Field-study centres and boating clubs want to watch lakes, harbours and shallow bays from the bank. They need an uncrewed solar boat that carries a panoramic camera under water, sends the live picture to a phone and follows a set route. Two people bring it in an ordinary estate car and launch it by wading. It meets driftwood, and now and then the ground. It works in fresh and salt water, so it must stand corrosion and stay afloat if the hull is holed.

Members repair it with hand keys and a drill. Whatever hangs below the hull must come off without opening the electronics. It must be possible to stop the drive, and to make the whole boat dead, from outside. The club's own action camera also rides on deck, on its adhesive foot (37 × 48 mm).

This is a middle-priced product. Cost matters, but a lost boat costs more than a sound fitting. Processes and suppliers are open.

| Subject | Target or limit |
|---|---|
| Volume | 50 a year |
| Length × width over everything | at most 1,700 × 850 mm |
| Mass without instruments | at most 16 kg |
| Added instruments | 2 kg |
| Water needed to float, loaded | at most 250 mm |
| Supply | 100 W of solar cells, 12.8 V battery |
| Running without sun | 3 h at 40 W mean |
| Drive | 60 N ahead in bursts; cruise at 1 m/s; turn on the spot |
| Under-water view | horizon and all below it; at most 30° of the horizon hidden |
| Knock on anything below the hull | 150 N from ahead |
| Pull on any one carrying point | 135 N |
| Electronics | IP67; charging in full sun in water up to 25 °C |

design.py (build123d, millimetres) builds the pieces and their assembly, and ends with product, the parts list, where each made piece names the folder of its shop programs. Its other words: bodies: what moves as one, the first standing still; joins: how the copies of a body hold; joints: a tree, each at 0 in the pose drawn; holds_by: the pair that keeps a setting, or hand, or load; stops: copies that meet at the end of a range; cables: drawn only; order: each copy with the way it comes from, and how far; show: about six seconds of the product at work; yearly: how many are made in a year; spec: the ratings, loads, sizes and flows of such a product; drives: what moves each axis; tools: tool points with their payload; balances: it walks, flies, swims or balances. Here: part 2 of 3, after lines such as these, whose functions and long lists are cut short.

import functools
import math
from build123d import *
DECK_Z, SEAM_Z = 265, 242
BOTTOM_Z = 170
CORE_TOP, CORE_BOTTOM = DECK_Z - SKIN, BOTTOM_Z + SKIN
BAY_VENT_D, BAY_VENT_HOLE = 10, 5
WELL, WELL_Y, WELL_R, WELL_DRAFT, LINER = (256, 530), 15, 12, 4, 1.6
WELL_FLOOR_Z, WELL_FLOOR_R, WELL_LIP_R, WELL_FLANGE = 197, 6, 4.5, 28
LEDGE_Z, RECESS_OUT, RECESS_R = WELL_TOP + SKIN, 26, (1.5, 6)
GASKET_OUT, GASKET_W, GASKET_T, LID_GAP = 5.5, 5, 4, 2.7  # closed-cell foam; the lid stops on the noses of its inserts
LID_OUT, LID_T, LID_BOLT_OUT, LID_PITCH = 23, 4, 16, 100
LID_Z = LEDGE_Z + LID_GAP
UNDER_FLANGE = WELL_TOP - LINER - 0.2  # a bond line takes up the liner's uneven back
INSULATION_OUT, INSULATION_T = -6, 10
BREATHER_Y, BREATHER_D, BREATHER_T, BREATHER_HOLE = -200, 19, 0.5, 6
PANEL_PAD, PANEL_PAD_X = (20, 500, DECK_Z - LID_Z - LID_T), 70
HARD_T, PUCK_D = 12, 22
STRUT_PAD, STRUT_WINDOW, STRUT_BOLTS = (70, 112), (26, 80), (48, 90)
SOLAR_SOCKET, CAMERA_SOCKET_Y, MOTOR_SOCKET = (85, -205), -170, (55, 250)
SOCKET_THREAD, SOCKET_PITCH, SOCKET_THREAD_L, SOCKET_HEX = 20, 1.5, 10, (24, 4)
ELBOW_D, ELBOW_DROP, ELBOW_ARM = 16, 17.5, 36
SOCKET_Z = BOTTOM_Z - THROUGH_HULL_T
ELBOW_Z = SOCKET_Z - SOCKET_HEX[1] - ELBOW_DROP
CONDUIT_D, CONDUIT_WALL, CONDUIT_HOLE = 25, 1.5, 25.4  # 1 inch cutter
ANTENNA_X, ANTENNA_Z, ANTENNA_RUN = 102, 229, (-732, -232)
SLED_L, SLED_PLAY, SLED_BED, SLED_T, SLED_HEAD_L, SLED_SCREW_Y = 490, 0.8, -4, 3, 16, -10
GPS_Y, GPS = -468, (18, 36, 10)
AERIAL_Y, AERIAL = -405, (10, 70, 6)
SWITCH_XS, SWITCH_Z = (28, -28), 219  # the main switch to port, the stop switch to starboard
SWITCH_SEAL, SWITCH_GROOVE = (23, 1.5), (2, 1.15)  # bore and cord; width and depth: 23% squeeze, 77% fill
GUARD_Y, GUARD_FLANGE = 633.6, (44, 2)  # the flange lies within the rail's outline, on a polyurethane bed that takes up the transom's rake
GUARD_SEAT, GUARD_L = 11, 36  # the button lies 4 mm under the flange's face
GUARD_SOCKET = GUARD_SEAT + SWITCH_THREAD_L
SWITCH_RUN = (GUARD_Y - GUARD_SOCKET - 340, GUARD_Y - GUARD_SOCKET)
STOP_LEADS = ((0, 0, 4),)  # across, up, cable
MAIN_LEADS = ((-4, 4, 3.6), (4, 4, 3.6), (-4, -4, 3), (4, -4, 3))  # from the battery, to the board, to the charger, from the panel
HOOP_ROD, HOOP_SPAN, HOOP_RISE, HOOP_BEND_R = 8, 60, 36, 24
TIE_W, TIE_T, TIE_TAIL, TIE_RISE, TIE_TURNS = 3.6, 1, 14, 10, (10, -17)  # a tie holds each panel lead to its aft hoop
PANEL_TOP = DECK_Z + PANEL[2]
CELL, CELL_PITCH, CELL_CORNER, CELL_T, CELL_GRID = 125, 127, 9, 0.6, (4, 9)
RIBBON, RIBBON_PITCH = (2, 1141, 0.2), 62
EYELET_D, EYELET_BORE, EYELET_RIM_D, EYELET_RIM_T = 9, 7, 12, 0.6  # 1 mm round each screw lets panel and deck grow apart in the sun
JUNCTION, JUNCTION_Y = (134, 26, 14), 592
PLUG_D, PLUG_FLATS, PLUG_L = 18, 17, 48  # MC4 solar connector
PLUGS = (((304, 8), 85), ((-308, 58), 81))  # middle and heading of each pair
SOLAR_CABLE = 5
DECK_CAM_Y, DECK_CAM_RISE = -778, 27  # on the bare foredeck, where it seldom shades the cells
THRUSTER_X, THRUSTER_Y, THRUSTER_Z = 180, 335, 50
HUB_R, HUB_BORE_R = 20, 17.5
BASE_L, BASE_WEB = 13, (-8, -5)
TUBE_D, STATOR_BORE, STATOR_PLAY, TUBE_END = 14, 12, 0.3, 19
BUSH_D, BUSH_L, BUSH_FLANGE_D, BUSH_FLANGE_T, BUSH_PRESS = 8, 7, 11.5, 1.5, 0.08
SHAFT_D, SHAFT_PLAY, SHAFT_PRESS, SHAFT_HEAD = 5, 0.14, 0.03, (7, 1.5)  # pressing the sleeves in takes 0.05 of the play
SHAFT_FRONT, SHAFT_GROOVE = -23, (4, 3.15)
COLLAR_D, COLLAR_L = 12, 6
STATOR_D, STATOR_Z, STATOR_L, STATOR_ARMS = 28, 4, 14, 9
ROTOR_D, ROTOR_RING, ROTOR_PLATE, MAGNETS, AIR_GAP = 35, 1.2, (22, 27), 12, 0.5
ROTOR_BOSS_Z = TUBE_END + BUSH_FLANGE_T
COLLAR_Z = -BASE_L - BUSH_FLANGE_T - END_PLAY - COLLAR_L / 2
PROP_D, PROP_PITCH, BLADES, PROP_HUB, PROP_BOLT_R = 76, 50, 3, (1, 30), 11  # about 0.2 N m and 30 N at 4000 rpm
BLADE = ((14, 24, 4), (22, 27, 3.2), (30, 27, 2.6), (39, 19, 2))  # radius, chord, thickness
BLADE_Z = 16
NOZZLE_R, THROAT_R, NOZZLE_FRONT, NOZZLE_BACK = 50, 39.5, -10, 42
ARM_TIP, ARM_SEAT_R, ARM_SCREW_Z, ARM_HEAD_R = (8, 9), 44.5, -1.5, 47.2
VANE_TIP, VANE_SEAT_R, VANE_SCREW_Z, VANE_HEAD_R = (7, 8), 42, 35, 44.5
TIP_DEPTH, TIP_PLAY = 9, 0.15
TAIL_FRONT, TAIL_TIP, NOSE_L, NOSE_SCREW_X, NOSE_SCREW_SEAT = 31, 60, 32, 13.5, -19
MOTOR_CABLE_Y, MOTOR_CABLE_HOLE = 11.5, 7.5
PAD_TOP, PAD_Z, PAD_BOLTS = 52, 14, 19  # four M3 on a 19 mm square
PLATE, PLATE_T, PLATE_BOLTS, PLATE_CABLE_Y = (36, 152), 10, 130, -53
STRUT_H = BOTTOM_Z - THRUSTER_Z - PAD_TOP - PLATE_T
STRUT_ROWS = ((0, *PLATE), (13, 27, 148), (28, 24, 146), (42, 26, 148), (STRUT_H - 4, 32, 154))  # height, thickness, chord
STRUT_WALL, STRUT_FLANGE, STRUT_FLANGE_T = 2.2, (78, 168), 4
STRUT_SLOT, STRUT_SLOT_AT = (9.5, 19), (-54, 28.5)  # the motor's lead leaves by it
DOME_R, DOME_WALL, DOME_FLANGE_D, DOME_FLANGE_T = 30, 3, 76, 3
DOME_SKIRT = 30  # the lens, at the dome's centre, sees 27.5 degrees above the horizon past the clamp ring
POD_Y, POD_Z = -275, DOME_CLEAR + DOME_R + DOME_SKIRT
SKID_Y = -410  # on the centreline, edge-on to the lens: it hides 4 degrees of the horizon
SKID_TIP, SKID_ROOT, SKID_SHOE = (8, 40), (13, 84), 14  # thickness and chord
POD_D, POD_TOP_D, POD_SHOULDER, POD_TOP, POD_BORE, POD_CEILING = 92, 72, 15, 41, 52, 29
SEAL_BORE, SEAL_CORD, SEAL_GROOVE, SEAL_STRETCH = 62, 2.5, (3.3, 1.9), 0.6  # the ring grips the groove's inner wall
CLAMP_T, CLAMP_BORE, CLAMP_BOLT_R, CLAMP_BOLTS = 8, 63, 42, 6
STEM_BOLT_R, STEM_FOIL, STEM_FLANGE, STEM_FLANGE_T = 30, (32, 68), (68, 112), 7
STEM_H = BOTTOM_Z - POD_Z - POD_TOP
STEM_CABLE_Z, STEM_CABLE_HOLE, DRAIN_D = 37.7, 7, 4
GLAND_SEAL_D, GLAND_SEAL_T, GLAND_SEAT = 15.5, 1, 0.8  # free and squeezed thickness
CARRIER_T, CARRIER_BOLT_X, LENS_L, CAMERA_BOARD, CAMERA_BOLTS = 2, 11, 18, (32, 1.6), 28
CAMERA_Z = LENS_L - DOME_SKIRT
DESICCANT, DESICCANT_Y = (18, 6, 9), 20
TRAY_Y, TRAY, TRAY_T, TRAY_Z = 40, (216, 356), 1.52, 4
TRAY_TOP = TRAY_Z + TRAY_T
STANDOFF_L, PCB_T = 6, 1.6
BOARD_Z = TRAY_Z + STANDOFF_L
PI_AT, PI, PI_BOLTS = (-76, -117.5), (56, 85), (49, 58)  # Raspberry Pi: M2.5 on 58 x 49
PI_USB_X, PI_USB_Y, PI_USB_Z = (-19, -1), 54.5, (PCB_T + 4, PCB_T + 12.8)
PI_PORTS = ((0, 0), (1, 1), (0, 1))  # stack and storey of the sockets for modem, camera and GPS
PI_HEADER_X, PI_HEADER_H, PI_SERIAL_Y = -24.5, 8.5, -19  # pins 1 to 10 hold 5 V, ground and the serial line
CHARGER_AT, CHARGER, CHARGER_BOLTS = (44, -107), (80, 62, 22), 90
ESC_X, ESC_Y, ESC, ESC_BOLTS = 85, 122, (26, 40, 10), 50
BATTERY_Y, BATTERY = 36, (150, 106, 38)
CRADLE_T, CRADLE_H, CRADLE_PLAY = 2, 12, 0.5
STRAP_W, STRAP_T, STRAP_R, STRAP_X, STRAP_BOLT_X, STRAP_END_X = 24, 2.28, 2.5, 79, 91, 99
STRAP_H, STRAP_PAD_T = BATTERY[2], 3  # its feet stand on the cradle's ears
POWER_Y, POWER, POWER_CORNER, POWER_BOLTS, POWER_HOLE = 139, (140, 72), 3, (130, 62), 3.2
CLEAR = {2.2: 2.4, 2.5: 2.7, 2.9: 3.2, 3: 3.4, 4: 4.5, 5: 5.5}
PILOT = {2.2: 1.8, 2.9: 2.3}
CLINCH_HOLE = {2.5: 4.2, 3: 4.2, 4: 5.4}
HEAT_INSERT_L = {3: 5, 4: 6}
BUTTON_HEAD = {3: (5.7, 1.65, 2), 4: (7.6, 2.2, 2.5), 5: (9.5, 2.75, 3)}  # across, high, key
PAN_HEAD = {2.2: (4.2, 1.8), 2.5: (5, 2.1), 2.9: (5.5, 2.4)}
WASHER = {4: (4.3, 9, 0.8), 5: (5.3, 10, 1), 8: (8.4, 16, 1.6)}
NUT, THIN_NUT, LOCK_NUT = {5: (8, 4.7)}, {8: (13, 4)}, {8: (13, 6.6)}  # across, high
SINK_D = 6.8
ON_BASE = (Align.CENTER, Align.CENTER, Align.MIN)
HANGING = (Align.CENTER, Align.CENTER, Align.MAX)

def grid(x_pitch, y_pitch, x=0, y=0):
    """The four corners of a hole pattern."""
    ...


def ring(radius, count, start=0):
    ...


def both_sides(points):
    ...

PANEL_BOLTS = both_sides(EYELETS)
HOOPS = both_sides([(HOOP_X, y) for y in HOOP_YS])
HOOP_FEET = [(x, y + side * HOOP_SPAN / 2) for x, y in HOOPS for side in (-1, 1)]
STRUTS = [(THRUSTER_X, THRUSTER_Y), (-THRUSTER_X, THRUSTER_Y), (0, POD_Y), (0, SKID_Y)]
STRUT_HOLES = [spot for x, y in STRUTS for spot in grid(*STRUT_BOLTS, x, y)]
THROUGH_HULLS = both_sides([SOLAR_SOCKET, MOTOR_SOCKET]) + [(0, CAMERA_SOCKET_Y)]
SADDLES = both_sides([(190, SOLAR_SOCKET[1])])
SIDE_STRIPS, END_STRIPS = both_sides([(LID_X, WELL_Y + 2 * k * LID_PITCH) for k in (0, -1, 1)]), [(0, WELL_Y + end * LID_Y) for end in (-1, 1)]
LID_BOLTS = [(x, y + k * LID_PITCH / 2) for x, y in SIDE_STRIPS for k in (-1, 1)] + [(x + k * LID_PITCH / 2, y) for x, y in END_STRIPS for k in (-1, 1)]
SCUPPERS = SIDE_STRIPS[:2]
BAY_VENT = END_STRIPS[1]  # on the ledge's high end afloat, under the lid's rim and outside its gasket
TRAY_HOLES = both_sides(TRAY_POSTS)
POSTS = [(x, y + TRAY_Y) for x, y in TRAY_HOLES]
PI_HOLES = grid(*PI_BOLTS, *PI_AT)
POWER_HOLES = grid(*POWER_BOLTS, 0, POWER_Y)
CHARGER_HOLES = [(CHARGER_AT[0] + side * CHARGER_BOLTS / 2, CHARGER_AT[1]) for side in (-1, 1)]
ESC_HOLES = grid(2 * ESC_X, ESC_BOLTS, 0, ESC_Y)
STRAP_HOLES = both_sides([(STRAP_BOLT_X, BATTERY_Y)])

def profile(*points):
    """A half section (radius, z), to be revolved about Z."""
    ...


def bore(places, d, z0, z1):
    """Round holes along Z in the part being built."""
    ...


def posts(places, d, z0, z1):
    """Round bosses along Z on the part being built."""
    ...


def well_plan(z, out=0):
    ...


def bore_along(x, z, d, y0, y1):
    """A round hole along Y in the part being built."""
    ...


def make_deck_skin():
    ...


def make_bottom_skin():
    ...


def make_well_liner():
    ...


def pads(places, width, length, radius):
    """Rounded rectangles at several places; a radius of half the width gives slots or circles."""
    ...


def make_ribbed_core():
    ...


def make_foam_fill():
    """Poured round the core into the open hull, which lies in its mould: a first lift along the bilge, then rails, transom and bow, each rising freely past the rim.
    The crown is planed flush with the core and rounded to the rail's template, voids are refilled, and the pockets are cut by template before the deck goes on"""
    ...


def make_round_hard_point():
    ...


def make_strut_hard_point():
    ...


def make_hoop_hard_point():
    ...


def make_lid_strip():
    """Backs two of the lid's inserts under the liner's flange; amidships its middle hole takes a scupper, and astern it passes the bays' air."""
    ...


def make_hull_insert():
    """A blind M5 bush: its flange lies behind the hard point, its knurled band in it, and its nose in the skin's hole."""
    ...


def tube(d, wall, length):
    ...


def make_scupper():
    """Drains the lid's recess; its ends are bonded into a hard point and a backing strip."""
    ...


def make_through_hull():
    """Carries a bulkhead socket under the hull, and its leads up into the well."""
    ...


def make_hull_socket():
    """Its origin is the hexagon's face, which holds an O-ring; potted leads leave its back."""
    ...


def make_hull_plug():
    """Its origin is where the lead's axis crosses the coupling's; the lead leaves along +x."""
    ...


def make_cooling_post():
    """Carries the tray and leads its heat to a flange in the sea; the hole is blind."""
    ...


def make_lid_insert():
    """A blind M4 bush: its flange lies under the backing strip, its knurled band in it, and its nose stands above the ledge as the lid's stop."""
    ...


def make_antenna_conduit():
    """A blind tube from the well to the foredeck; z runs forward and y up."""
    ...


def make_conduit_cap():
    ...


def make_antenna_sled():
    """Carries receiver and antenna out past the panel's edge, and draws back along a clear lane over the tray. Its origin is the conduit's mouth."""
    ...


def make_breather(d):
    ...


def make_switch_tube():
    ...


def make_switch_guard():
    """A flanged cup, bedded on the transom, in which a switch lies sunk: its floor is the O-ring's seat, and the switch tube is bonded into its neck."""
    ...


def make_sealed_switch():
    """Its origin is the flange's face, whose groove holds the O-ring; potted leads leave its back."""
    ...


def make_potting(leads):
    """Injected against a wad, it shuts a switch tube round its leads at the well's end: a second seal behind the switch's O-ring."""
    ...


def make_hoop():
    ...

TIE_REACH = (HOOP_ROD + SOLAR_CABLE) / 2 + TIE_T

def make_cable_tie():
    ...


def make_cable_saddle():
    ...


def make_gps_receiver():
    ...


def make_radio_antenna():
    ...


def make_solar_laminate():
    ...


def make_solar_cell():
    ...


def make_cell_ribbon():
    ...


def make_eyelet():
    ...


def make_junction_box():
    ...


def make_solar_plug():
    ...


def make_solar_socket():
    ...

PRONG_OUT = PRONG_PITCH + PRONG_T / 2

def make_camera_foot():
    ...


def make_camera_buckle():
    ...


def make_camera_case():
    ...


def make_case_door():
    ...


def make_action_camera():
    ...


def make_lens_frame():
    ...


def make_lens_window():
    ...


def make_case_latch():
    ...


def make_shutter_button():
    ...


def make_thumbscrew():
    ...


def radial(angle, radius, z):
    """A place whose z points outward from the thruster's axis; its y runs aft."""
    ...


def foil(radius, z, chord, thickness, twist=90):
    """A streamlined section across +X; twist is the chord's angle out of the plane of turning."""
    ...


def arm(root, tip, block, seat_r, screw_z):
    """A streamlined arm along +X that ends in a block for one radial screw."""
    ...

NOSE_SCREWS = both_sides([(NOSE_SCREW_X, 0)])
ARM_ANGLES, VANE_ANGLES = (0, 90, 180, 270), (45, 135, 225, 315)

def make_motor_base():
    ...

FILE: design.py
def make_sleeve_bearing():
    r, flange = (BUSH_D + BUSH_PRESS) / 2, BUSH_FLANGE_D / 2
    with BuildPart() as bush:
        revolve(profile((SHAFT_D / 2, -BUSH_FLANGE_T), (flange, -BUSH_FLANGE_T), (flange, 0), (r, 0), (r, BUSH_L - 0.5), (r - 0.5, BUSH_L), (SHAFT_D / 2, BUSH_L)))
    return bush.part


def make_stator():
    with BuildPart() as stator:
        with BuildSketch(Plane.XY.offset(STATOR_Z)):
            Circle(STATOR_D / 2)
            Circle(STATOR_D / 2 - 1.2, mode=Mode.SUBTRACT)
            with PolarLocations(STATOR_D / 2, STATOR_ARMS, start_angle=110):
                Rectangle(4, 1.6, mode=Mode.SUBTRACT)
            with PolarLocations(10.3, STATOR_ARMS, start_angle=90):
                Rectangle(6, 2.6)
            Circle(8)
            Circle(STATOR_BORE / 2, mode=Mode.SUBTRACT)
        extrude(amount=STATOR_L)
        with BuildSketch(Plane.XY.offset(STATOR_Z - 2)):
            with PolarLocations(10.4, STATOR_ARMS, start_angle=90):
                RectangleRounded(4, 5.4, 1)
        extrude(amount=STATOR_L + 4)
    return stator.part


PROP_BOLTS = ring(PROP_BOLT_R, BLADES, 60)


def make_rotor():
    r, inner = ROTOR_D / 2, ROTOR_D / 2 - ROTOR_RING
    with BuildPart() as rotor:
        with BuildSketch(Plane.XY.offset(STATOR_Z)):
            Circle(inner + 0.5)
            Circle(STATOR_D / 2 + AIR_GAP, mode=Mode.SUBTRACT)
            with PolarLocations(inner, MAGNETS):
                Rectangle(6, 1.5, mode=Mode.SUBTRACT)
        extrude(amount=STATOR_L)
        revolve(profile((inner, STATOR_Z - 2), (r, STATOR_Z - 2), (r, ROTOR_PLATE[1]), (SHAFT_D / 2, ROTOR_PLATE[1]), (SHAFT_D / 2, ROTOR_BOSS_Z),
                        (5.5, ROTOR_BOSS_Z), (5.5, ROTOR_PLATE[0]), (inner, ROTOR_PLATE[0])))
        bore(PROP_BOLTS, 3, *ROTOR_PLATE)
        bore(ring(PROP_BOLT_R, BLADES), 6, *ROTOR_PLATE)
    return rotor.part


def make_propeller_shaft():
    r, seat, head = (SHAFT_D - SHAFT_PLAY) / 2, (SHAFT_D + SHAFT_PRESS) / 2, SHAFT_HEAD[0] / 2
    root, half, back = SHAFT_GROOVE[0] / 2, SHAFT_GROOVE[1] / 2, ROTOR_PLATE[1] + SHAFT_HEAD[1]
    with BuildPart() as shaft:
        revolve(profile((0, SHAFT_FRONT), (r - 0.4, SHAFT_FRONT), (r, SHAFT_FRONT + 0.4), (r, COLLAR_Z - half), (root, COLLAR_Z - half), (root, COLLAR_Z + half), (r, COLLAR_Z + half),
                        (r, ROTOR_BOSS_Z + 0.2), (seat, ROTOR_BOSS_Z + 0.7), (seat, ROTOR_PLATE[1]), (head, ROTOR_PLATE[1]), (head, back), (0, back)))
    return shaft.part


def make_shaft_collar():
    with BuildPart() as collar:
        Cylinder(COLLAR_D / 2, COLLAR_L)
        chamfer(collar.edges().filter_by(GeomType.CIRCLE), 0.3)
        bore([(0, 0)], SHAFT_D, -COLLAR_L / 2, COLLAR_L / 2)
        with Locations(radial(0, 0, 0)):
            Cylinder(1.5, COLLAR_D, align=ON_BASE, mode=Mode.SUBTRACT)
    return collar.part


@functools.cache
def make_port_propeller():
    """Three left-handed blades of even pitch on a cup that covers the rotor."""
    with BuildPart() as blade:
        loft([foil(r, BLADE_Z, chord, thickness, -math.degrees(math.atan(PROP_PITCH / (2 * math.pi * r)))) for r, chord, thickness in BLADE])
        Cylinder(PROP_D / 2, PROP_HUB[1], align=ON_BASE, mode=Mode.INTERSECT)
    with BuildPart() as screw:
        posts([(0, 0)], 2 * HUB_R, *PROP_HUB)
        with PolarLocations(0, BLADES, start_angle=60):
            add(blade.part)
        bore([(0, 0)], ROTOR_D + 0.4, PROP_HUB[0], ROTOR_PLATE[1])
        bore([(0, 0)], SHAFT_HEAD[0] + 0.6, ROTOR_PLATE[1], PROP_HUB[1])
        bore(PROP_BOLTS, CLEAR[3], ROTOR_PLATE[1], PROP_HUB[1])
        bore(ring(PROP_BOLT_R, BLADES), 6, ROTOR_PLATE[1], PROP_HUB[1])
    return screw.part


def make_starboard_propeller():
    with BuildPart() as screw:
        add(mirror(make_port_propeller(), Plane.XZ, mode=Mode.PRIVATE))
    return screw.part


def ogive(radius, z0, z1, bulge):
    """The half section of a cone with a curved flank, from its base at z0 to a blunt tip at z1."""
    with BuildSketch(Plane.XZ) as section:
        with BuildLine():
            Bezier((radius, z0), (radius, z0 + (z1 - z0) * 0.5), (radius * bulge, z1), (0, z1))
            Polyline((0, z1), (0, z0), (radius, z0))
        make_face()
    return section.sketch


def make_nose_cone():
    with BuildPart() as nose:
        revolve(ogive(HUB_R, -BASE_L, -BASE_L - NOSE_L, 0.5))
        bore([(0, 0)], 17, SHAFT_FRONT - 3, -BASE_L)
        with BuildSketch(Plane.XY.offset(-BASE_L)):
            Circle(HUB_BORE_R - 0.2)
            Circle(HUB_BORE_R - 2, mode=Mode.SUBTRACT)
            Rectangle(2 * HUB_R, 11, mode=Mode.SUBTRACT)
        extrude(amount=2)
        bore(NOSE_SCREWS, CLEAR[2.9], NOSE_SCREW_SEAT, -BASE_L)
        bore(NOSE_SCREWS, 6.4, -BASE_L - NOSE_L, NOSE_SCREW_SEAT)
        bore([(0, MOTOR_CABLE_Y)], MOTOR_CABLE_HOLE, -BASE_L - NOSE_L, -BASE_L)
    return nose.part


def make_tail_cone():
    with BuildPart() as tail:
        revolve(ogive(HUB_R, TAIL_FRONT, TAIL_TIP, 0.2))
        with PolarLocations(0, len(VANE_ANGLES), start_angle=VANE_ANGLES[0]):
            add(arm((VANE_SCREW_Z + 1, 9, 3.5), (7.4, 3.5), VANE_TIP, VANE_SEAT_R, VANE_SCREW_Z))
        revolve(ogive(HUB_BORE_R - 1, TAIL_FRONT, TAIL_TIP - 4, 0.2), mode=Mode.SUBTRACT)
    return tail.part


def make_nozzle():
    with BuildPart() as nozzle:
        with BuildSketch(Plane.XZ):
            with BuildLine():
                Bezier((THROAT_R, 4), (THROAT_R, -4), (42, NOZZLE_FRONT), (46, NOZZLE_FRONT))
                Bezier((46, NOZZLE_FRONT), (48.5, NOZZLE_FRONT), (NOZZLE_R, -7), (NOZZLE_R, -2))
                Bezier((NOZZLE_R, -2), (NOZZLE_R, 14), (48.5, 34), (45, NOZZLE_BACK))
                Polyline((45, NOZZLE_BACK), (41, NOZZLE_BACK), (THROAT_R, 26), (THROAT_R, 4))
            make_face()
        revolve()
        with BuildSketch(Plane((0, PAD_TOP, PAD_Z), x_dir=(1, 0, 0), z_dir=(0, -1, 0))):
            RectangleRounded(PAD_BOLTS + 10, PAD_BOLTS + 10, 5)
        extrude(amount=11)
        for angles, (width, length), seat_r, z, head_r, way in ((ARM_ANGLES, ARM_TIP, ARM_SEAT_R, ARM_SCREW_Z, ARM_HEAD_R, -1), (VANE_ANGLES, VANE_TIP, VANE_SEAT_R, VANE_SCREW_Z, VANE_HEAD_R, 1)):
            with Locations(*[radial(a, seat_r, z + way * length) for a in angles]):
                Box(width + 0.4, 3 * length, TIP_DEPTH, align=HANGING, mode=Mode.SUBTRACT)
            with Locations(*[radial(a, head_r, z) for a in angles]):
                Cylinder(3.1, 8, align=ON_BASE, mode=Mode.SUBTRACT)
                Cylinder(CLEAR[2.9] / 2, 4, align=HANGING, mode=Mode.SUBTRACT)
        with Locations(*[Pos(x, PAD_TOP, z) * Rot(X=-90) for x, z in grid(PAD_BOLTS, PAD_BOLTS, 0, PAD_Z)]):
            Cylinder(2, HEAT_INSERT_L[3] + 2.5, align=HANGING, mode=Mode.SUBTRACT)
    return nozzle.part


PLATE_SCREWS = [(0, -PLATE_BOLTS / 2), (0, PLATE_BOLTS / 2)]
PAD_SCREWS = grid(PAD_BOLTS, PAD_BOLTS, 0, PAD_Z)
PLATE_CABLE_HOLE, GROMMET_WEB, GROMMET_ROOM = 9, 5, 13


def ellipse(z, thickness, chord):
    with BuildSketch(Plane.XY.offset(z)) as section:
        Ellipse(chord / 2, thickness / 2, rotation=90)
    return section.sketch


def make_mounting_plate():
    with BuildPart() as plate:
        extrude(ellipse(0, *PLATE), amount=PLATE_T)
        with Locations(*[(x, y, PLATE_T) for x, y in PAD_SCREWS]):
            CounterSinkHole(CLEAR[3] / 2, SINK_D / 2, counter_sink_angle=90)
        bore(PLATE_SCREWS, CLEAR[4], 0, PLATE_T)
        bore([(0, PLATE_CABLE_Y)], PLATE_CABLE_HOLE, 0, GROMMET_WEB)
        bore([(0, PLATE_CABLE_Y)], GROMMET_ROOM, GROMMET_WEB, PLATE_T)
    return plate.part


def make_strut():
    """A hollow, free-flooding fin; the motor's lead rises inside it and leaves by the slot on the inboard side."""
    with BuildPart() as room:
        loft([ellipse(z, thickness - 2 * STRUT_WALL, chord - 8 * STRUT_WALL) for z, thickness, chord in STRUT_ROWS])
        extrude(room.faces().sort_by(Axis.Z)[-1], amount=STRUT_FLANGE_T)
        bore(PLATE_SCREWS, 11, 0, 14)
    with BuildPart() as strut:
        loft([ellipse(*row) for row in STRUT_ROWS])
        extrude(ellipse(STRUT_H - STRUT_FLANGE_T, *STRUT_FLANGE), amount=STRUT_FLANGE_T)
        add(room.part, mode=Mode.SUBTRACT)
        bore(PLATE_SCREWS, 5, 0, HEAT_INSERT_L[4] + 3)
        bore(grid(*STRUT_BOLTS), CLEAR[5], STRUT_H - STRUT_FLANGE_T, STRUT_H)
        with BuildSketch(Plane.YZ):
            with Locations(STRUT_SLOT_AT):
                SlotOverall(STRUT_SLOT[1], STRUT_SLOT[0], rotation=90)
        extrude(amount=PLATE[0], both=True, mode=Mode.SUBTRACT)
    return strut.part


# ================================================================ camera pod and skid
STEM_BOLTS = ring(STEM_BOLT_R, 4, 45)
CLAMP_HOLES = ring(CLAMP_BOLT_R, CLAMP_BOLTS)
CARRIER_BOLTS = both_sides([(CARRIER_BOLT_X, 0)])
SEAL_R = (SEAL_BORE + SEAL_STRETCH + SEAL_GROOVE[0]) / 2
POD_TAPS = ((CLAMP_HOLES, 3, 2.5, DOME_FLANGE_T, 1, 7.5), (CARRIER_BOLTS, 3, 2.5, POD_CEILING, 1, 7), (STEM_BOLTS, 4, 3.3, POD_TOP, -1, 9.5))  # places, thread, drill, face, way, depth
TAP_RUNOUT = 2


def hull_flange(top):
    """The flange by which the pod's stem or the skid hangs under the hull."""
    with BuildPart() as flange:
        extrude(Pos(Z=top) * pads([(0, 0)], *STEM_FLANGE, 12), amount=-STEM_FLANGE_T)
        bore(grid(*STRUT_BOLTS), CLEAR[5], top - STRUT_FLANGE_T, top)
        bore(grid(*STRUT_BOLTS), WASHER[5][1] + 1, top - STEM_FLANGE_T, top - STRUT_FLANGE_T)
    return flange.part


def make_pod_stem():
    with BuildPart() as stem:
        Cylinder(POD_TOP_D / 2, STRUT_FLANGE_T, align=ON_BASE)
        extrude(ellipse(0, *STEM_FOIL), amount=STEM_H)
        add(hull_flange(STEM_H))
        extrude(ellipse(0, STEM_FOIL[0] - 2 * STRUT_WALL, STEM_FOIL[1] - 10), amount=STEM_H, mode=Mode.SUBTRACT)
        bore(STEM_BOLTS, CLEAR[4], 0, STRUT_FLANGE_T)
        bore(STEM_BOLTS, 6, STEM_H - STEM_FLANGE_T, STEM_H)
        bore_along(0, STEM_CABLE_Z, STEM_CABLE_HOLE, 0, STEM_FOIL[1])
        with Locations((0, 0, 10)):
            Cylinder(DRAIN_D / 2, 2 * STEM_FOIL[0], rotation=(0, 90, 0), mode=Mode.SUBTRACT)
    return stem.part


def make_skid():
    """A hollow, free-flooding fin with a solid shoe: it meets driftwood and the ground before the dome does."""
    root = BOTTOM_Z - STEM_FLANGE_T
    inside = lambda z, thickness, chord: ellipse(z, thickness - 2 * STRUT_WALL, chord - 10)
    with BuildPart() as skid:
        loft([ellipse(0, *SKID_TIP), ellipse(root, *SKID_ROOT)], ruled=True)
        chamfer(skid.edges().group_by(Axis.Z)[0], 0.6)
        add(hull_flange(BOTTOM_Z))
        loft([inside(SKID_SHOE, *SKID_TIP), inside(BOTTOM_Z, *SKID_ROOT)], ruled=True, mode=Mode.SUBTRACT)
        with Locations((0, 0, SKID_SHOE + DRAIN_D / 4)):
            Cylinder(DRAIN_D / 2, 2 * SKID_ROOT[0], rotation=(0, 90, 0), mode=Mode.SUBTRACT)
    return skid.part


def make_camera_body():
    face, (width, depth) = DOME_FLANGE_T, SEAL_GROOVE
    with BuildPart() as body:
        revolve(profile((6, POD_CEILING), (POD_BORE / 2, POD_CEILING), (POD_BORE / 2, face + 0.5), (POD_BORE / 2 + 0.5, face), (SEAL_R - width / 2, face), (SEAL_R - width / 2, face + depth),
                        (SEAL_R + width / 2, face + depth), (SEAL_R + width / 2, face), (POD_D / 2, face), (POD_D / 2, POD_SHOULDER), (POD_TOP_D / 2, POD_TOP), (6, POD_TOP)))
        for places, thread, drill, z, way, length in POD_TAPS:
            bore(places, thread, z, z + way * length)
            bore(places, drill, z, z + way * (length + TAP_RUNOUT))
    return body.part


def make_dome():
    with BuildPart() as dome:
        Cylinder(DOME_FLANGE_D / 2, DOME_FLANGE_T, align=ON_BASE)
        Cylinder(DOME_R, DOME_SKIRT, align=HANGING)
        with Locations((0, 0, -DOME_SKIRT)):
            Sphere(DOME_R, arc_size2=0, align=HANGING)
            Sphere(DOME_R - DOME_WALL, arc_size2=0, align=HANGING, mode=Mode.SUBTRACT)
        bore([(0, 0)], 2 * (DOME_R - DOME_WALL), -DOME_SKIRT, DOME_FLANGE_T)
    return dome.part


CLAMP_FACE, CLAMP_GAP = DOME_FLANGE_T - CLAMP_T, 0.3


def make_clamp_ring():
    recess, top = DOME_FLANGE_D / 2 + 0.3, DOME_FLANGE_T - CLAMP_GAP
    with BuildPart() as clamp:
        revolve(profile((CLAMP_BORE / 2, CLAMP_FACE), (POD_D / 2 - 1, CLAMP_FACE), (POD_D / 2, CLAMP_FACE + 1), (POD_D / 2, top), (recess, top), (recess, 0), (CLAMP_BORE / 2, 0)))
        bore(CLAMP_HOLES, CLEAR[3], CLAMP_FACE, top)
    return clamp.part


def make_camera_carrier():
    under = POD_CEILING - CARRIER_T
    with BuildPart() as carrier:
        posts([(0, 0)], POD_BORE - 1, under, POD_CEILING)
        posts(grid(CAMERA_BOLTS, CAMERA_BOLTS), 6.5, CAMERA_Z + CAMERA_BOARD[1], under)
        bore(grid(CAMERA_BOLTS, CAMERA_BOLTS), PILOT[2.2], CAMERA_Z, CAMERA_Z + 8)
        bore(CARRIER_BOLTS, CLEAR[3], under, POD_CEILING)
        bore([(0, 0)], 13, under, POD_CEILING)
    return carrier.part


def make_panoramic_camera():
    """It looks along +z from the sensor's side of its board."""
    side, thickness = CAMERA_BOARD
    with BuildPart() as camera:
        extrude(pads([(0, 0)], side + 1, side + 1, 2), amount=-thickness)
        revolve(profile((0, 0), (8.5, 0), (8.5, 8), (6, 8), (6, 13), (11, LENS_L - 2), (11, LENS_L + 2), (9, LENS_L + 4.5), (5, LENS_L + 6.5), (0, LENS_L + 7)))
        with Locations((0, 0, -thickness)):
            Box(10, 6, 4, align=HANGING)
        bore(grid(CAMERA_BOLTS, CAMERA_BOLTS), CLEAR[2.2], -thickness, 0)
    return camera.part


def make_desiccant():
    with BuildPart() as capsule:
        extrude(pads([(0, 0)], *DESICCANT[:2], 2), amount=-DESICCANT[2])
    return capsule.part


# ================================================================ lid and equipment
def make_lid_gasket():
    with BuildPart() as gasket:
        extrude(well_plan(0, GASKET_OUT + GASKET_W), amount=GASKET_T)
        extrude(well_plan(0, GASKET_OUT), amount=GASKET_T, mode=Mode.SUBTRACT)
    return gasket.part


def make_lid():
    with BuildPart() as lid:
        extrude(well_plan(0, LID_OUT), amount=LID_T)
        bore(LID_BOLTS, CLEAR[4] + 0.5, 0, LID_T)
        bore([(0, BREATHER_Y)], BREATHER_HOLE, 0, LID_T)
    return lid.part


def make_lid_insulation():
    """Keeps the panel's heat out of the well: closed-cell foam, faced below with aluminised film."""
    with BuildPart() as mat:
        extrude(well_plan(0, INSULATION_OUT), amount=INSULATION_T)
        bore([(0, BREATHER_Y)], 2 * BREATHER_HOLE, 0, INSULATION_T)
    return mat.part


def make_tray():
    with BuildPart() as tray:
        extrude(pads([(0, 0)], *TRAY, 8), amount=TRAY_T)
        bore(TRAY_HOLES, CLEAR[4] + 0.5, 0, TRAY_T)
        bore(PI_HOLES + POWER_HOLES + CHARGER_HOLES + ESC_HOLES, CLINCH_HOLE[3], 0, TRAY_T)
        bore(STRAP_HOLES, CLINCH_HOLE[4], 0, TRAY_T)
    return tray.part


def make_battery_cradle():
    """A fence without a floor: the battery lies on the cooled tray."""
    width, length = (size + 2 * CRADLE_PLAY for size in BATTERY[:2])
    with BuildPart() as cradle:
        extrude(pads([(0, 0)], width + 2 * CRADLE_T, length + 2 * CRADLE_T, 6), amount=CRADLE_H)
        extrude(pads([(0, 0)], 2 * STRAP_END_X, STRAP_W, 4), amount=CRADLE_T)
        extrude(pads([(0, 0)], width, length, 4), amount=CRADLE_H, mode=Mode.SUBTRACT)
        bore(both_sides([(STRAP_BOLT_X, 0)]), CLEAR[4], 0, CRADLE_T)
    return cradle.part


def make_battery():
    with BuildPart() as pack:
        extrude(pads([(0, 0)], *BATTERY[:2], 5), amount=BATTERY[2])
        fillet(pack.edges().group_by(Axis.Z)[-1], 3)
    return pack.part


def make_battery_strap():
    half = STRAP_T / 2
    port = ((STRAP_END_X, half), (STRAP_X + half, half), (STRAP_X + half, STRAP_H + half))
    with BuildPart() as strap:
        with BuildSketch(Plane.XZ):
            with BuildLine():
                FilletPolyline(*port, *[(-x, z) for x, z in port[::-1]], radius=STRAP_R + half)
            trace(line_width=STRAP_T)
        extrude(amount=STRAP_W / 2, both=True)
        bore(both_sides([(STRAP_BOLT_X, 0)]), CLEAR[4] + 0.5, 0, STRAP_T)
    return strap.part


def make_strap_pad():
    with BuildPart() as pad:
        extrude(pads([(0, 0)], 120, STRAP_W - 2, 3), amount=STRAP_PAD_T)
    return pad.part


def make_panel_pad():
    with BuildPart() as pad:
        extrude(pads([(0, 0)], *PANEL_PAD[:2], 5), amount=PANEL_PAD[2])
    return pad.part


def make_power_board():
    with BuildPart() as board:
        extrude(pads([(0, 0)], *POWER, POWER_CORNER), amount=PCB_T)
        bore(grid(*POWER_BOLTS), POWER_HOLE, 0, PCB_T)
    return board.part


def make_computer():
    """Its origin is the middle of the four holes; the USB and Ethernet sockets face +y."""
    with BuildPart() as pi:
        extrude(pads([(0, 10)], *PI, 3), amount=PCB_T)
        for x, y, size in ((PI_USB_X[0], PI_USB_Y - 8.5, (15, 17, 16)), (PI_USB_X[1], PI_USB_Y - 8.5, (15, 17, 16)), (17.8, PI_USB_Y - 10.5, (16, 21, 13.5)),
                           (PI_HEADER_X, 0, (5, 51, PI_HEADER_H)), (-3, -5, (14, 14, 6)), (23, -0.5, (11, 15, 6)), (25.5, -22, (6, 8, 3)), (21, 21, (14, 7, 6))):
            with Locations((x, y, PCB_T)):
                Box(*size, align=ON_BASE)
        with Locations(*[(PI_USB_X[stack], PI_USB_Y, PI_USB_Z[storey]) for stack, storey in PI_PORTS]):
            Box(12, 24, 4.46, mode=Mode.SUBTRACT)  # USB A, over its retaining springs
        bore(grid(*PI_BOLTS), CLEAR[2.5], 0, PCB_T)
    return pi.part


def make_modem():
    with BuildPart() as stick:
        with BuildSketch(Plane.XZ):
            RectangleRounded(24, 9, 3)
        extrude(amount=-68)
        with Locations((0, -6, 0)):
            Box(12, 12, 4.5)  # USB A
    return stick.part


def make_usb_plug():
    with BuildPart() as plug:
        with BuildSketch(Plane.XZ):
            RectangleRounded(15, 8, 2)
        extrude(amount=-18)
        with Locations((0, -6, 0)):
            Box(12, 12, 4.5)  # USB A
    return plug.part


def make_charger():
    with BuildPart() as charger:
        extrude(pads([(0, 0)], CHARGER_BOLTS + 10, CHARGER[1], 4), amount=2)
        extrude(pads([(0, 0)], *CHARGER[:2], 4), amount=CHARGER[2])
        with Locations(*[(0, y, CHARGER[2]) for y in range(-24, 25, 8)]):
            Box(CHARGER[0], 4, 8, mode=Mode.SUBTRACT)
        bore(both_sides([(CHARGER_BOLTS / 2, 0)]), CLEAR[3], 0, 2)
    return charger.part


def make_speed_controller():
    with BuildPart() as esc:
        extrude(pads([(0, 0)], ESC[0], ESC_BOLTS + 8, 4), amount=2)
        extrude(pads([(0, 0)], *ESC[:2], 2), amount=ESC[2])
        with Locations((-6, 0, ESC[2] + 3), (6, 0, ESC[2] + 3)):
            Cylinder(4, 16, rotation=(90, 0, 0))
        bore([(0, -ESC_BOLTS / 2), (0, ESC_BOLTS / 2)], CLEAR[3], 0, 2)
    return esc.part


# ================================================================ standard parts
def hexagon(z, across):
    with BuildSketch(Plane.XY.offset(z)) as section:
        RegularPolygon(across / 2, 6, major_radius=False)
    return section.sketch


def make_button_screw(d, length):
    across, high, key = BUTTON_HEAD[d]
    with BuildPart() as screw:
        revolve(profile((0, -length), (0.38 * d, -length), (d / 2, 0.12 * d - length), (d / 2, 0), (across / 2, 0), (across / 2, 0.15 * high), (0.42 * across, 0.55 * high), (0.24 * across, high), (0, high)))
        extrude(hexagon(high, key), amount=-0.6 * high, mode=Mode.SUBTRACT)
    return screw.part


def make_countersunk_screw(d, length):
    with BuildPart() as screw:
        revolve(profile((0, -length), (0.4 * d, -length), (d / 2, 0.1 * d - length), (d / 2, -0.62 * d), (1.12 * d, 0), (0, 0)))
        extrude(hexagon(0, 2), amount=-1.2, mode=Mode.SUBTRACT)
    return screw.part


def make_pan_screw(d, length, tapping=False):
    across, high = PAN_HEAD[d]
    tip, taper = (0.1 * d, 0.8 * d) if tapping else (0.38 * d, 0.12 * d)
    with BuildPart() as screw:
        revolve(profile((0, -length), (tip, -length), (d / 2, taper - length), (d / 2, 0), (across / 2, 0), (across / 2, 0.5 * high), (0.32 * across, high), (0, high)))
        with Locations((0, 0, high)):
            Box(d, 0.6, high, mode=Mode.SUBTRACT)
            Box(0.6, d, high, mode=Mode.SUBTRACT)
    return screw.part


def make_set_screw(d, length):
    with BuildPart() as screw:
        revolve(profile((0, -length), (0.38 * d, -length), (d / 2, 0.12 * d - length), (d / 2, 0), (0, 0)))
        extrude(hexagon(0, d / 2), amount=-1.2, mode=Mode.SUBTRACT)
    return screw.part


def make_washer(d):
    inside, outside, thickness = WASHER[d]
    return tube(outside, (outside - inside) / 2, thickness)


def make_nut(d, kind=NUT):
    across, high = kind[d]
    with BuildPart() as nut:
        extrude(hexagon(0, across), amount=high)
        bore([(0, 0)], d, 0, high)
    return nut.part


def make_lock_nut(d):
    across, high = LOCK_NUT[d]
    with BuildPart() as nut:
        add(make_nut(d, LOCK_NUT))
        posts([(0, 0)], across - 0.6, high, high + 0.3 * d)
        bore([(0, 0)], d, 0, 2 * d)
    return nut.part


def make_heat_insert(d):
    with BuildPart() as insert:
        Cylinder((d + 1) / 2, HEAT_INSERT_L[d], align=HANGING)
        bore([(0, 0)], d, -HEAT_INSERT_L[d], 0)
    return insert.part


def make_standoff(d):
    return tube(CLINCH_HOLE[d], (CLINCH_HOLE[d] - d) / 2, STANDOFF_L)


def make_clinch_nut(d):
    across, high = {3: (6.3, 1.5), 4: (7.9, 2)}[d]
    with BuildPart() as nut:
        posts([(0, 0)], across, 0, high)
        posts([(0, 0)], CLINCH_HOLE[d], -0.9, 0)
        bore([(0, 0)], d, -0.9, high)
    return nut.part


def make_gland():
    with BuildPart() as gland:
        revolve(profile((3.3, -8), (6, -8), (6, 5.5), (8.35, 5.5), (8.35, 16), (6, 22), (3.3, 22)))
        extrude(hexagon(0, 15), amount=3.5)
        bore([(0, 0)], 6.6, -8, 22)
    return gland.part


def make_gland_seal():
    return tube(GLAND_SEAL_D, (GLAND_SEAL_D - 12) / 2, GLAND_SEAL_T)


def make_grommet():
    r, lip = PLATE_CABLE_HOLE / 2, PLATE_CABLE_HOLE / 2 + 1.5
    with BuildPart() as grommet:
        revolve(profile((3, -2), (lip - 1, -2), (lip, 0), (r, 0), (r, GROMMET_WEB), (lip, GROMMET_WEB), (lip - 1, GROMMET_WEB + 2), (3, GROMMET_WEB + 2)))
    return grommet.part


def make_o_ring(inside, cord):
    with BuildPart() as seal:
        Torus((inside + cord) / 2, cord / 2)
    return seal.part


# ================================================================ where the groups stand
FLIP = Rot(X=180)
AFT, AHEAD = Rot(X=-90), Rot(X=90)
THRUSTERS = [Plane((x, y, THRUSTER_Z), x_dir=(-1, 0, 0), z_dir=(0, 1, 0)).location for x, y in STRUTS[:2]]
PLATES = [Pos(x, y, THRUSTER_Z + PAD_TOP) for x, y in STRUTS[:2]]
POD = Pos(0, POD_Y, POD_Z)
SLED = Pos(ANTENNA_X, ANTENNA_RUN[1], ANTENNA_Z)
GUARDS = [Pos(x, GUARD_Y, SWITCH_Z) * AHEAD for x in SWITCH_XS]
TUBE_MOUTHS = [Pos(x, SWITCH_RUN[0], SWITCH_Z) * AHEAD for x in SWITCH_XS]
IN_WELL = Pos(0, TRAY_Y, WELL_FLOOR_Z)
DECK_CAM = Pos(0, DECK_CAM_Y, DECK_Z + DECK_CAM_RISE)
PI_PLACE = IN_WELL * Pos(*PI_AT, BOARD_Z)
USB_PLACES = [PI_PLACE * Pos(PI_USB_X[stack], PI_USB_Y, PI_USB_Z[storey]) for stack, storey in PI_PORTS]
STRAP_Z = TRAY_TOP + CRADLE_T
MOTOR_HEADING = math.degrees(math.atan2(THRUSTER_Y + PLATE_CABLE_Y - MOTOR_SOCKET[1], THRUSTER_X - MOTOR_SOCKET[0]))
ELBOWS = [Pos(x, y, ELBOW_Z) * Rot(Z=heading) for (x, y), heading in zip(THROUGH_HULLS, (0, 180, MOTOR_HEADING, 180 - MOTOR_HEADING, -90))]
PLUG_PLACES = [Pos(*middle, DECK_Z + PLUG_FLATS / 2) * Rot(Z=heading - 90) for middle, heading in PLUGS]
TIES = [Pos(x, y - HOOP_SPAN / 2, DECK_Z + TIE_RISE) * Rot(Z=turn) for (x, y), turn in zip(HOOPS[2:], TIE_TURNS)]
RIBBONS = [((column - (CELL_GRID[0] - 1) / 2) * CELL_PITCH + side * RIBBON_PITCH / 2, 0) for column in range(CELL_GRID[0]) for side in (-1, 1)]
WASHER_T = {d: sizes[2] for d, sizes in WASHER.items()}


def at(places, z, turn=Rot(), frame=Pos()):
    return [frame * Pos(x, y, z) * turn for x, y in places]


PANEL_SEATS, STRUT_SEATS = at(PANEL_BOLTS, CORE_TOP, FLIP), at(STRUT_HOLES, CORE_BOTTOM)
SCUPPER_SEATS = at(SCUPPERS, CORE_BOTTOM)
STRIP_SEATS = at(SIDE_STRIPS, UNDER_FLANGE, FLIP) + at(END_STRIPS, UNDER_FLANGE, Rot(Z=90) * FLIP)
SOCKET_SEATS = at(THROUGH_HULLS, SOCKET_Z)
HULL_WASHERS = at(STRUT_HOLES, BOTTOM_Z - STRUT_FLANGE_T, FLIP)
DECK_WASHERS, HOOP_WASHERS = at(HOOP_FEET, DECK_Z), at(HOOP_FEET, CORE_TOP - HARD_T, FLIP)
LID_WASHERS = at(LID_BOLTS, LID_Z + LID_T)
TRAY_WASHERS = at(TRAY_HOLES, TRAY_TOP, frame=IN_WELL)
STRAP_WASHERS = at(STRAP_HOLES, STRAP_Z + STRAP_T, frame=IN_WELL)

if __name__ == "__main__":
    round_hard_point, strut_hard_point, hoop_hard_point, hull_insert = make_round_hard_point(), make_strut_hard_point(), make_hoop_hard_point(), make_hull_insert()
    hoop, saddle, cell, ribbon, eyelet = make_hoop(), make_cable_saddle(), make_solar_cell(), make_cell_ribbon(), make_eyelet()
    through_hull, hull_socket, hull_plug, post, scupper, lid_insert = make_through_hull(), make_hull_socket(), make_hull_plug(), make_cooling_post(), make_scupper(), make_lid_insert()
    plug, solar_socket, esc, panel_pad, usb_plug, tie = make_solar_plug(), make_solar_socket(), make_speed_controller(), make_panel_pad(), make_usb_plug(), make_cable_tie()
    lid_strip, guard, switch_tube, switch, switch_seal = make_lid_strip(), make_switch_guard(), make_switch_tube(), make_sealed_switch(), make_o_ring(*SWITCH_SEAL)
    base, bush, stator, rotor, shaft, collar = make_motor_base(), make_sleeve_bearing(), make_stator(), make_rotor(), make_propeller_shaft(), make_shaft_collar()
    nose, tail, nozzle, plate, strut = make_nose_cone(), make_tail_cone(), make_nozzle(), make_mounting_plate(), make_strut()
    m5x12, m4x16, m4x12, m4x10, m3x14, m3x8, m3x6 = (make_button_screw(*size) for size in ((5, 12), (4, 16), (4, 12), (4, 10), (3, 14), (3, 8), (3, 6)))
    pad_screw, set_screw, pi_screw = make_countersunk_screw(3, 16), make_set_screw(3, 4), make_pan_screw(2.5, 6)
    arm_screw, nose_screw, camera_screw = (make_pan_screw(d, length, tapping=True) for d, length in ((2.9, 9.5), (2.9, 13), (2.2, 6.5)))
    m8_washer, m5_washer, m4_washer, m5_nut, lock_nut, thin_nut = make_washer(8), make_washer(5), make_washer(4), make_nut(5), make_lock_nut(8), make_nut(8, THIN_NUT)
    m3_insert, m4_insert, m3_clinch, m4_clinch = make_heat_insert(3), make_heat_insert(4), make_clinch_nut(3), make_clinch_nut(4)
    m3_standoff, pi_standoff, grommet = make_standoff(3), make_standoff(2.5), make_grommet()

    assembly = Compound(children=[
        Pos() * make_bottom_skin(),  # Bottom skin-1
        Pos() * make_deck_skin(),  # Deck skin-1
        Pos() * make_well_liner(),  # Well liner-1
        Pos() * make_ribbed_core(),  # Ribbed core-1
        Pos() * make_foam_fill(),  # Foam fill-1
        *[place * round_hard_point for place in PANEL_SEATS + SCUPPER_SEATS],  # Round hard point
        *[place * strut_hard_point for place in at(STRUTS, CORE_BOTTOM)],  # Strut hard point
        *[place * hoop_hard_point for place in at(HOOPS, CORE_TOP, FLIP)],  # Hoop hard point
        *[place * hull_insert for place in PANEL_SEATS + STRUT_SEATS],  # Hull insert
        *[place * lid_strip for place in STRIP_SEATS],  # Backing strip
        *[place * lid_insert for place in at(LID_BOLTS, UNDER_FLANGE)],  # Lid insert
        *[place * scupper for place in at(SCUPPERS, BOTTOM_Z)],  # Scupper
        *[place * post for place in at(POSTS, BOTTOM_Z)],  # Cooling post
        *[place * through_hull for place in at(THROUGH_HULLS, BOTTOM_Z)],  # Through-hull
        *[place * hull_socket for place in SOCKET_SEATS[:4]],  # Power socket
        SOCKET_SEATS[4] * hull_socket,  # Data socket-1
        *[place * hull_plug for place in ELBOWS[:4]],  # Power plug
        ELBOWS[4] * hull_plug,  # Data plug-1
        SLED * AHEAD * make_antenna_conduit(),  # Antenna conduit-1
        Pos(ANTENNA_X, ANTENNA_RUN[0], ANTENNA_Z) * AFT * make_conduit_cap(),  # Conduit cap-1
        SLED * make_antenna_sled(),  # Antenna sled-1
        SLED * Pos(0, SLED_SCREW_Y, CONDUIT_D / 2) * arm_screw,  # Sled screw-1
        *[place * guard for place in GUARDS],  # Switch guard
        *[place * Pos(Z=GUARD_SOCKET) * switch_tube for place in GUARDS],  # Switch tube
        *[place * Pos(Z=GUARD_SEAT - SWITCH_GROOVE[1] / 2) * switch_seal for place in GUARDS],  # Switch seal
        GUARDS[0] * Pos(Z=GUARD_SEAT) * switch,  # Main switch-1
        GUARDS[1] * Pos(Z=GUARD_SEAT) * switch,  # Stop switch-1
        TUBE_MOUTHS[0] * make_potting(MAIN_LEADS),  # Main tube potting-1
        TUBE_MOUTHS[1] * make_potting(STOP_LEADS),  # Stop tube potting-1
        SLED * Pos(0, GPS_Y, SLED_BED) * make_gps_receiver(),  # GPS receiver-1
        SLED * Pos(0, AERIAL_Y, SLED_BED) * make_radio_antenna(),  # Radio antenna-1
        *[place * hoop for place in at(HOOPS, DECK_Z)],  # Deck hoop
        *[place * m8_washer for place in DECK_WASHERS + HOOP_WASHERS],  # M8 washer
        *[place * Pos(Z=WASHER_T[8]) * thin_nut for place in DECK_WASHERS],  # Deck nut
        *[place * Pos(Z=WASHER_T[8]) * lock_nut for place in HOOP_WASHERS],  # Hoop nut
        *[place * m5_washer for place in HULL_WASHERS],  # M5 washer
        *[place * m5x12 for place in at(PANEL_BOLTS, PANEL_TOP + EYELET_RIM_T) + [w * Pos(Z=WASHER_T[5]) for w in HULL_WASHERS]],  # Hull screw
        *[place * saddle for place in at(SADDLES, BOTTOM_Z)],  # Cable saddle

        Pos(Z=DECK_Z) * make_solar_laminate(),  # Solar panel-1
        *[Pos(Z=PANEL_TOP) * place * cell for place in GridLocations(CELL_PITCH, CELL_PITCH, *CELL_GRID).locations],  # Solar wafer
        *[place * ribbon for place in at(RIBBONS, PANEL_TOP)],  # Bus ribbon
        *[place * eyelet for place in at(PANEL_BOLTS, DECK_Z)],  # Eyelet
        Pos(0, JUNCTION_Y, PANEL_TOP) * make_junction_box(),  # Junction box-1
        *[place * way * plug for place, way in zip(PLUG_PLACES, (AFT, AHEAD))],  # Solar plug
        *[place * way * solar_socket for place, way in zip(PLUG_PLACES, (AHEAD, AFT))],  # Solar socket
        *[place * tie for place in TIES],  # Cable tie

        DECK_CAM * make_camera_foot(),  # Camera foot-1
        DECK_CAM * make_camera_buckle(),  # Camera buckle-1
        DECK_CAM * Pos(X=-PRONG_OUT) * Rot(Y=-90) * Rot(Z=90) * m5_nut,  # Hinge nut-1
        DECK_CAM * Pos(X=PRONG_OUT) * Rot(Y=90) * make_thumbscrew(),  # Thumbscrew-1
        DECK_CAM * make_camera_case(),  # Camera case-1
        DECK_CAM * make_case_door(),  # Case door-1
        DECK_CAM * make_action_camera(),  # Action camera-1
        DECK_CAM * make_lens_frame(),  # Lens frame-1
        DECK_CAM * make_lens_window(),  # Lens window-1
        DECK_CAM * make_case_latch(),  # Case latch-1
        DECK_CAM * make_shutter_button(),  # Shutter button-1

        *[t * base for t in THRUSTERS],  # Motor base
        *[t * seat * bush for t in THRUSTERS for seat in (Pos(Z=-BASE_L), Pos(Z=TUBE_END) * FLIP)],  # Sleeve bearing
        *[t * stator for t in THRUSTERS],  # Stator
        *[t * rotor for t in THRUSTERS],  # Rotor
        *[t * shaft for t in THRUSTERS],  # Propeller shaft
        *[t * Pos(Z=COLLAR_Z) * collar for t in THRUSTERS],  # Shaft collar
        *[t * radial(0, SHAFT_GROOVE[0] / 2 + 4, COLLAR_Z) * set_screw for t in THRUSTERS],  # Collar screw, thread lock
        THRUSTERS[0] * make_port_propeller(),  # Port propeller-1
        THRUSTERS[1] * make_starboard_propeller(),  # Starboard propeller-1
        *[place * m3x8 for t in THRUSTERS for place in at(PROP_BOLTS, PROP_HUB[1], frame=t)],  # Hub screw, thread lock
        *[t * nose for t in THRUSTERS],  # Nose cone
        *[place * nose_screw for t in THRUSTERS for place in at(NOSE_SCREWS, NOSE_SCREW_SEAT, FLIP, t)],  # Nose screw
        *[t * nozzle for t in THRUSTERS],  # Nozzle
        *[t * tail for t in THRUSTERS],  # Tail cone
        *[t * radial(a, ARM_HEAD_R, ARM_SCREW_Z) * arm_screw for t in THRUSTERS for a in ARM_ANGLES],  # Arm screw
        *[t * radial(a, VANE_HEAD_R, VANE_SCREW_Z) * arm_screw for t in THRUSTERS for a in VANE_ANGLES],  # Vane screw
        *[place * m3_insert for p in PLATES for place in at(PAD_SCREWS, 0, frame=p)],  # Pad insert
        *[p * plate for p in PLATES],  # Mounting plate
        *[p * Pos(Y=PLATE_CABLE_Y) * grommet for p in PLATES],  # Cable grommet
        *[place * pad_screw for p in PLATES for place in at(PAD_SCREWS, PLATE_T, frame=p)],  # Pad screw, thread lock
        *[p * Pos(Z=PLATE_T) * strut for p in PLATES],  # Strut
        *[place * m4_insert for p in PLATES for place in at(PLATE_SCREWS, PLATE_T, FLIP, p)],  # Strut insert
        *[place * m4x16 for p in PLATES for place in at(PLATE_SCREWS, 0, FLIP, p)],  # Plate screw, thread lock

        POD * make_camera_body(),  # Camera body-1
        POD * Pos(Z=POD_TOP) * make_pod_stem(),  # Pod stem-1
        *[place * m4x12 for place in at(STEM_BOLTS, POD_TOP + STRUT_FLANGE_T, frame=POD)],  # Stem screw
        POD * make_camera_carrier(),  # Camera carrier-1
        *[place * m3x8 for place in at(CARRIER_BOLTS, POD_CEILING - CARRIER_T, FLIP, POD)],  # Carrier screw
        POD * Pos(Z=CAMERA_Z) * FLIP * make_panoramic_camera(),  # Panoramic camera-1
        *[place * camera_screw for place in at(grid(CAMERA_BOLTS, CAMERA_BOLTS), CAMERA_Z, FLIP, POD)],  # Camera screw
        POD * Pos(0, DESICCANT_Y, POD_CEILING - CARRIER_T) * make_desiccant(),  # Desiccant-1
        POD * Pos(Z=DOME_FLANGE_T + SEAL_GROOVE[1] / 2) * make_o_ring(SEAL_BORE, SEAL_CORD),  # Dome seal-1
        POD * make_dome(),  # Dome-1
        POD * make_clamp_ring(),  # Clamp ring-1
        *[place * m3x14 for place in at(CLAMP_HOLES, CLAMP_FACE, FLIP, POD)],  # Clamp screw
        POD * Pos(Z=POD_TOP + GLAND_SEAT) * make_gland(),  # Cable gland-1
        POD * Pos(Z=POD_TOP + (GLAND_SEAT - GLAND_SEAL_T) / 2) * make_gland_seal(),  # Gland seal-1
        Pos(Y=SKID_Y) * make_skid(),  # Skid-1

        IN_WELL * Pos(Z=TRAY_Z) * make_tray(),  # Tray-1
        *[place * pi_standoff for place in at(PI_HOLES, TRAY_Z, frame=IN_WELL)],  # Computer standoff
        *[place * m3_standoff for place in at(POWER_HOLES, TRAY_Z, frame=IN_WELL)],  # Board standoff
        *[place * m3_clinch for place in at(CHARGER_HOLES + ESC_HOLES, TRAY_Z, FLIP, IN_WELL)],  # M3 clinch nut
        *[place * m4_clinch for place in at(STRAP_HOLES, TRAY_Z, FLIP, IN_WELL)],  # M4 clinch nut
        PI_PLACE * make_computer(),  # Computer-1
        *[place * pi_screw for place in at(PI_HOLES, BOARD_Z + PCB_T, frame=IN_WELL)],  # Computer screw
        USB_PLACES[0] * make_modem(),  # Modem-1
        USB_PLACES[1] * usb_plug,  # Camera plug-1
        USB_PLACES[2] * usb_plug,  # GPS plug-1
        IN_WELL * Pos(0, POWER_Y, BOARD_Z) * make_power_board(),  # Power board-1
        IN_WELL * Pos(*CHARGER_AT, TRAY_TOP) * make_charger(),  # Solar charger-1
        *[place * esc for place in at(both_sides([(ESC_X, ESC_Y)]), TRAY_TOP, frame=IN_WELL)],  # Speed controller
        *[place * m3x6 for place in at(POWER_HOLES, BOARD_Z + PCB_T, frame=IN_WELL) + at(CHARGER_HOLES + ESC_HOLES, TRAY_TOP + 2, frame=IN_WELL)],  # Board screw
        IN_WELL * Pos(0, BATTERY_Y, TRAY_TOP) * make_battery_cradle(),  # Battery cradle-1
        IN_WELL * Pos(0, BATTERY_Y, TRAY_TOP) * make_battery(),  # Battery-1
        IN_WELL * Pos(0, BATTERY_Y, STRAP_Z + STRAP_H - STRAP_PAD_T) * make_strap_pad(),  # Strap pad-1
        IN_WELL * Pos(0, BATTERY_Y, STRAP_Z) * make_battery_strap(),  # Battery strap-1
        *[place * m4_washer for place in LID_WASHERS + TRAY_WASHERS + STRAP_WASHERS],  # M4 washer
        *[place * Pos(Z=WASHER_T[4]) * m4x10 for place in TRAY_WASHERS],  # Tray screw
        *[place * Pos(Z=WASHER_T[4]) * m4x10 for place in STRAP_WASHERS],  # Strap screw
        Pos(Z=LID_Z - GASKET_T) * make_lid_gasket(),  # Lid gasket-1
        Pos(Z=LID_Z) * make_lid(),  # Lid-1
        Pos(Z=LID_Z - INSULATION_T) * make_lid_insulation(),  # Lid insulation-1
        Pos(0, BREATHER_Y, LID_Z + LID_T) * make_breather(BREATHER_D),  # Hull breather-1
        Pos(*BAY_VENT, LEDGE_Z) * make_breather(BAY_VENT_D),  # Bay vent-1
        *[place * Pos(Z=WASHER_T[4]) * m4x10 for place in LID_WASHERS],  # Lid screw
        *[place * panel_pad for place in at(both_sides([(PANEL_PAD_X, WELL_Y)]), LID_Z + LID_T)],  # Panel pad
    ])


# ================================================================ cables
def cornered(d, *corners):
    """Points and directions along straight runs that are joined by bends of a little over three diameters' radius."""
    spots = [Vector(c) for c in corners]
    ways = [(b - a).normalized() for a, b in zip(spots, spots[1:])]
    run = [(spots[0], ways[0])]
    for corner, before, after in zip(spots[1:], ways, ways[1:]):
        lead = 3.3 * d * math.tan(math.radians(before.get_angle(after)) / 2)
        run += [(corner - before * lead, before), (corner + after * lead, after)]
    return run + [(spots[-1], ways[-1])]


def draped(first, *points, last):
    """Points and directions of a lead that lies freely between two given ends."""
    spots = [first[0], *map(Vector, points), last[0]]
    ways = [((b - a).normalized() + (c - b).normalized()).normalized() for a, b, c in zip(spots, spots[1:], spots[2:])]
    return [first, *zip(spots[1:], ways)]


SHEATHS = {"black": "black", "white": "#f4f0ea", "violet": "#b9a8e8", "red": "#c0281e", "grey": "#8a8d90"}


def cable(d, colour, *runs):
    return {"d": d, "finish": SHEATHS[colour] + " rubber", "through": [["hull", list(spot), list(way)] for run in runs for spot, way in run]}


def in_well(x, y, z):
    return x, y + TRAY_Y, z + WELL_FLOOR_Z


def plug_end(k, end):
    """The aft (1) or forward (-1) end of a solar connector, heading forward."""
    return (PLUG_PLACES[k] * Pos(Y=end * PLUG_L)).position, PLUG_PLACES[k].position - (PLUG_PLACES[k] * Pos(Y=1)).position


def above_deck(*points):
    return [(x, y, DECK_Z + rise) for x, y, rise in points]


def panel_lead(k, *points):
    """From the junction box round the aft corner, through the tie on the aft hoop, to its solar connector."""
    side = (1, -1)[k]
    start = Vector(side * (JUNCTION[0] / 2 - 1), JUNCTION_Y, PANEL_TOP + JUNCTION[2] / 2), Vector(side, 0, 0)
    before, after = ((TIES[k] * Pos(TIE_REACH, end * TIE_W, 0)).position for end in (1, -1))
    tied = [(spot, (after - before).normalized()) for spot in (before, after)]
    return cable(SOLAR_CABLE, "black", draped(start, *above_deck(*points), last=tied[0]), tied, [plug_end(k, 1)])


def elbow_end(k):
    return tuple((ELBOWS[k] * Pos(X=ELBOW_ARM)).position)


def hull_lead(k, colour, *on_deck):
    """From a solar connector through the forward hoop, over the rail and through the saddle to its plug under the hull."""
    side, y = (1, -1)[k], SOLAR_SOCKET[1]
    rest = cornered(SOLAR_CABLE, (side * 215, y, BOTTOM_Z - 5), (side * 165, y, BOTTOM_Z - 5), (side * 135, y, ELBOW_Z), elbow_end(k))
    return cable(SOLAR_CABLE, colour, draped(plug_end(k, -1), *above_deck(*on_deck), *[(side * x, y, z) for x, z in UNDER_HULL], last=rest[0]), rest)


def motor_cable(k):
    """From the stator through the nose cone, the plate and the strut's slot to its plug under the hull."""
    (x, y), low = STRUTS[k], THRUSTER_Z + MOTOR_CABLE_Y
    return cable(6, "black", cornered(6, (x, y + STATOR_Z - 2, low), (x, y + PLATE_CABLE_Y, low), (x, y + PLATE_CABLE_Y, ELBOW_Z), elbow_end(2 + k)))


def socket_tail(k, d, colour, rise, *points):
    """From the back of a bulkhead socket up its through-hull and on through the well."""
    return cable(d, colour, cornered(d, (*THROUGH_HULLS[k], SOCKET_Z + SOCKET_THREAD_L), (*THROUGH_HULLS[k], WELL_FLOOR_Z + rise), *[in_well(*p) for p in points]))
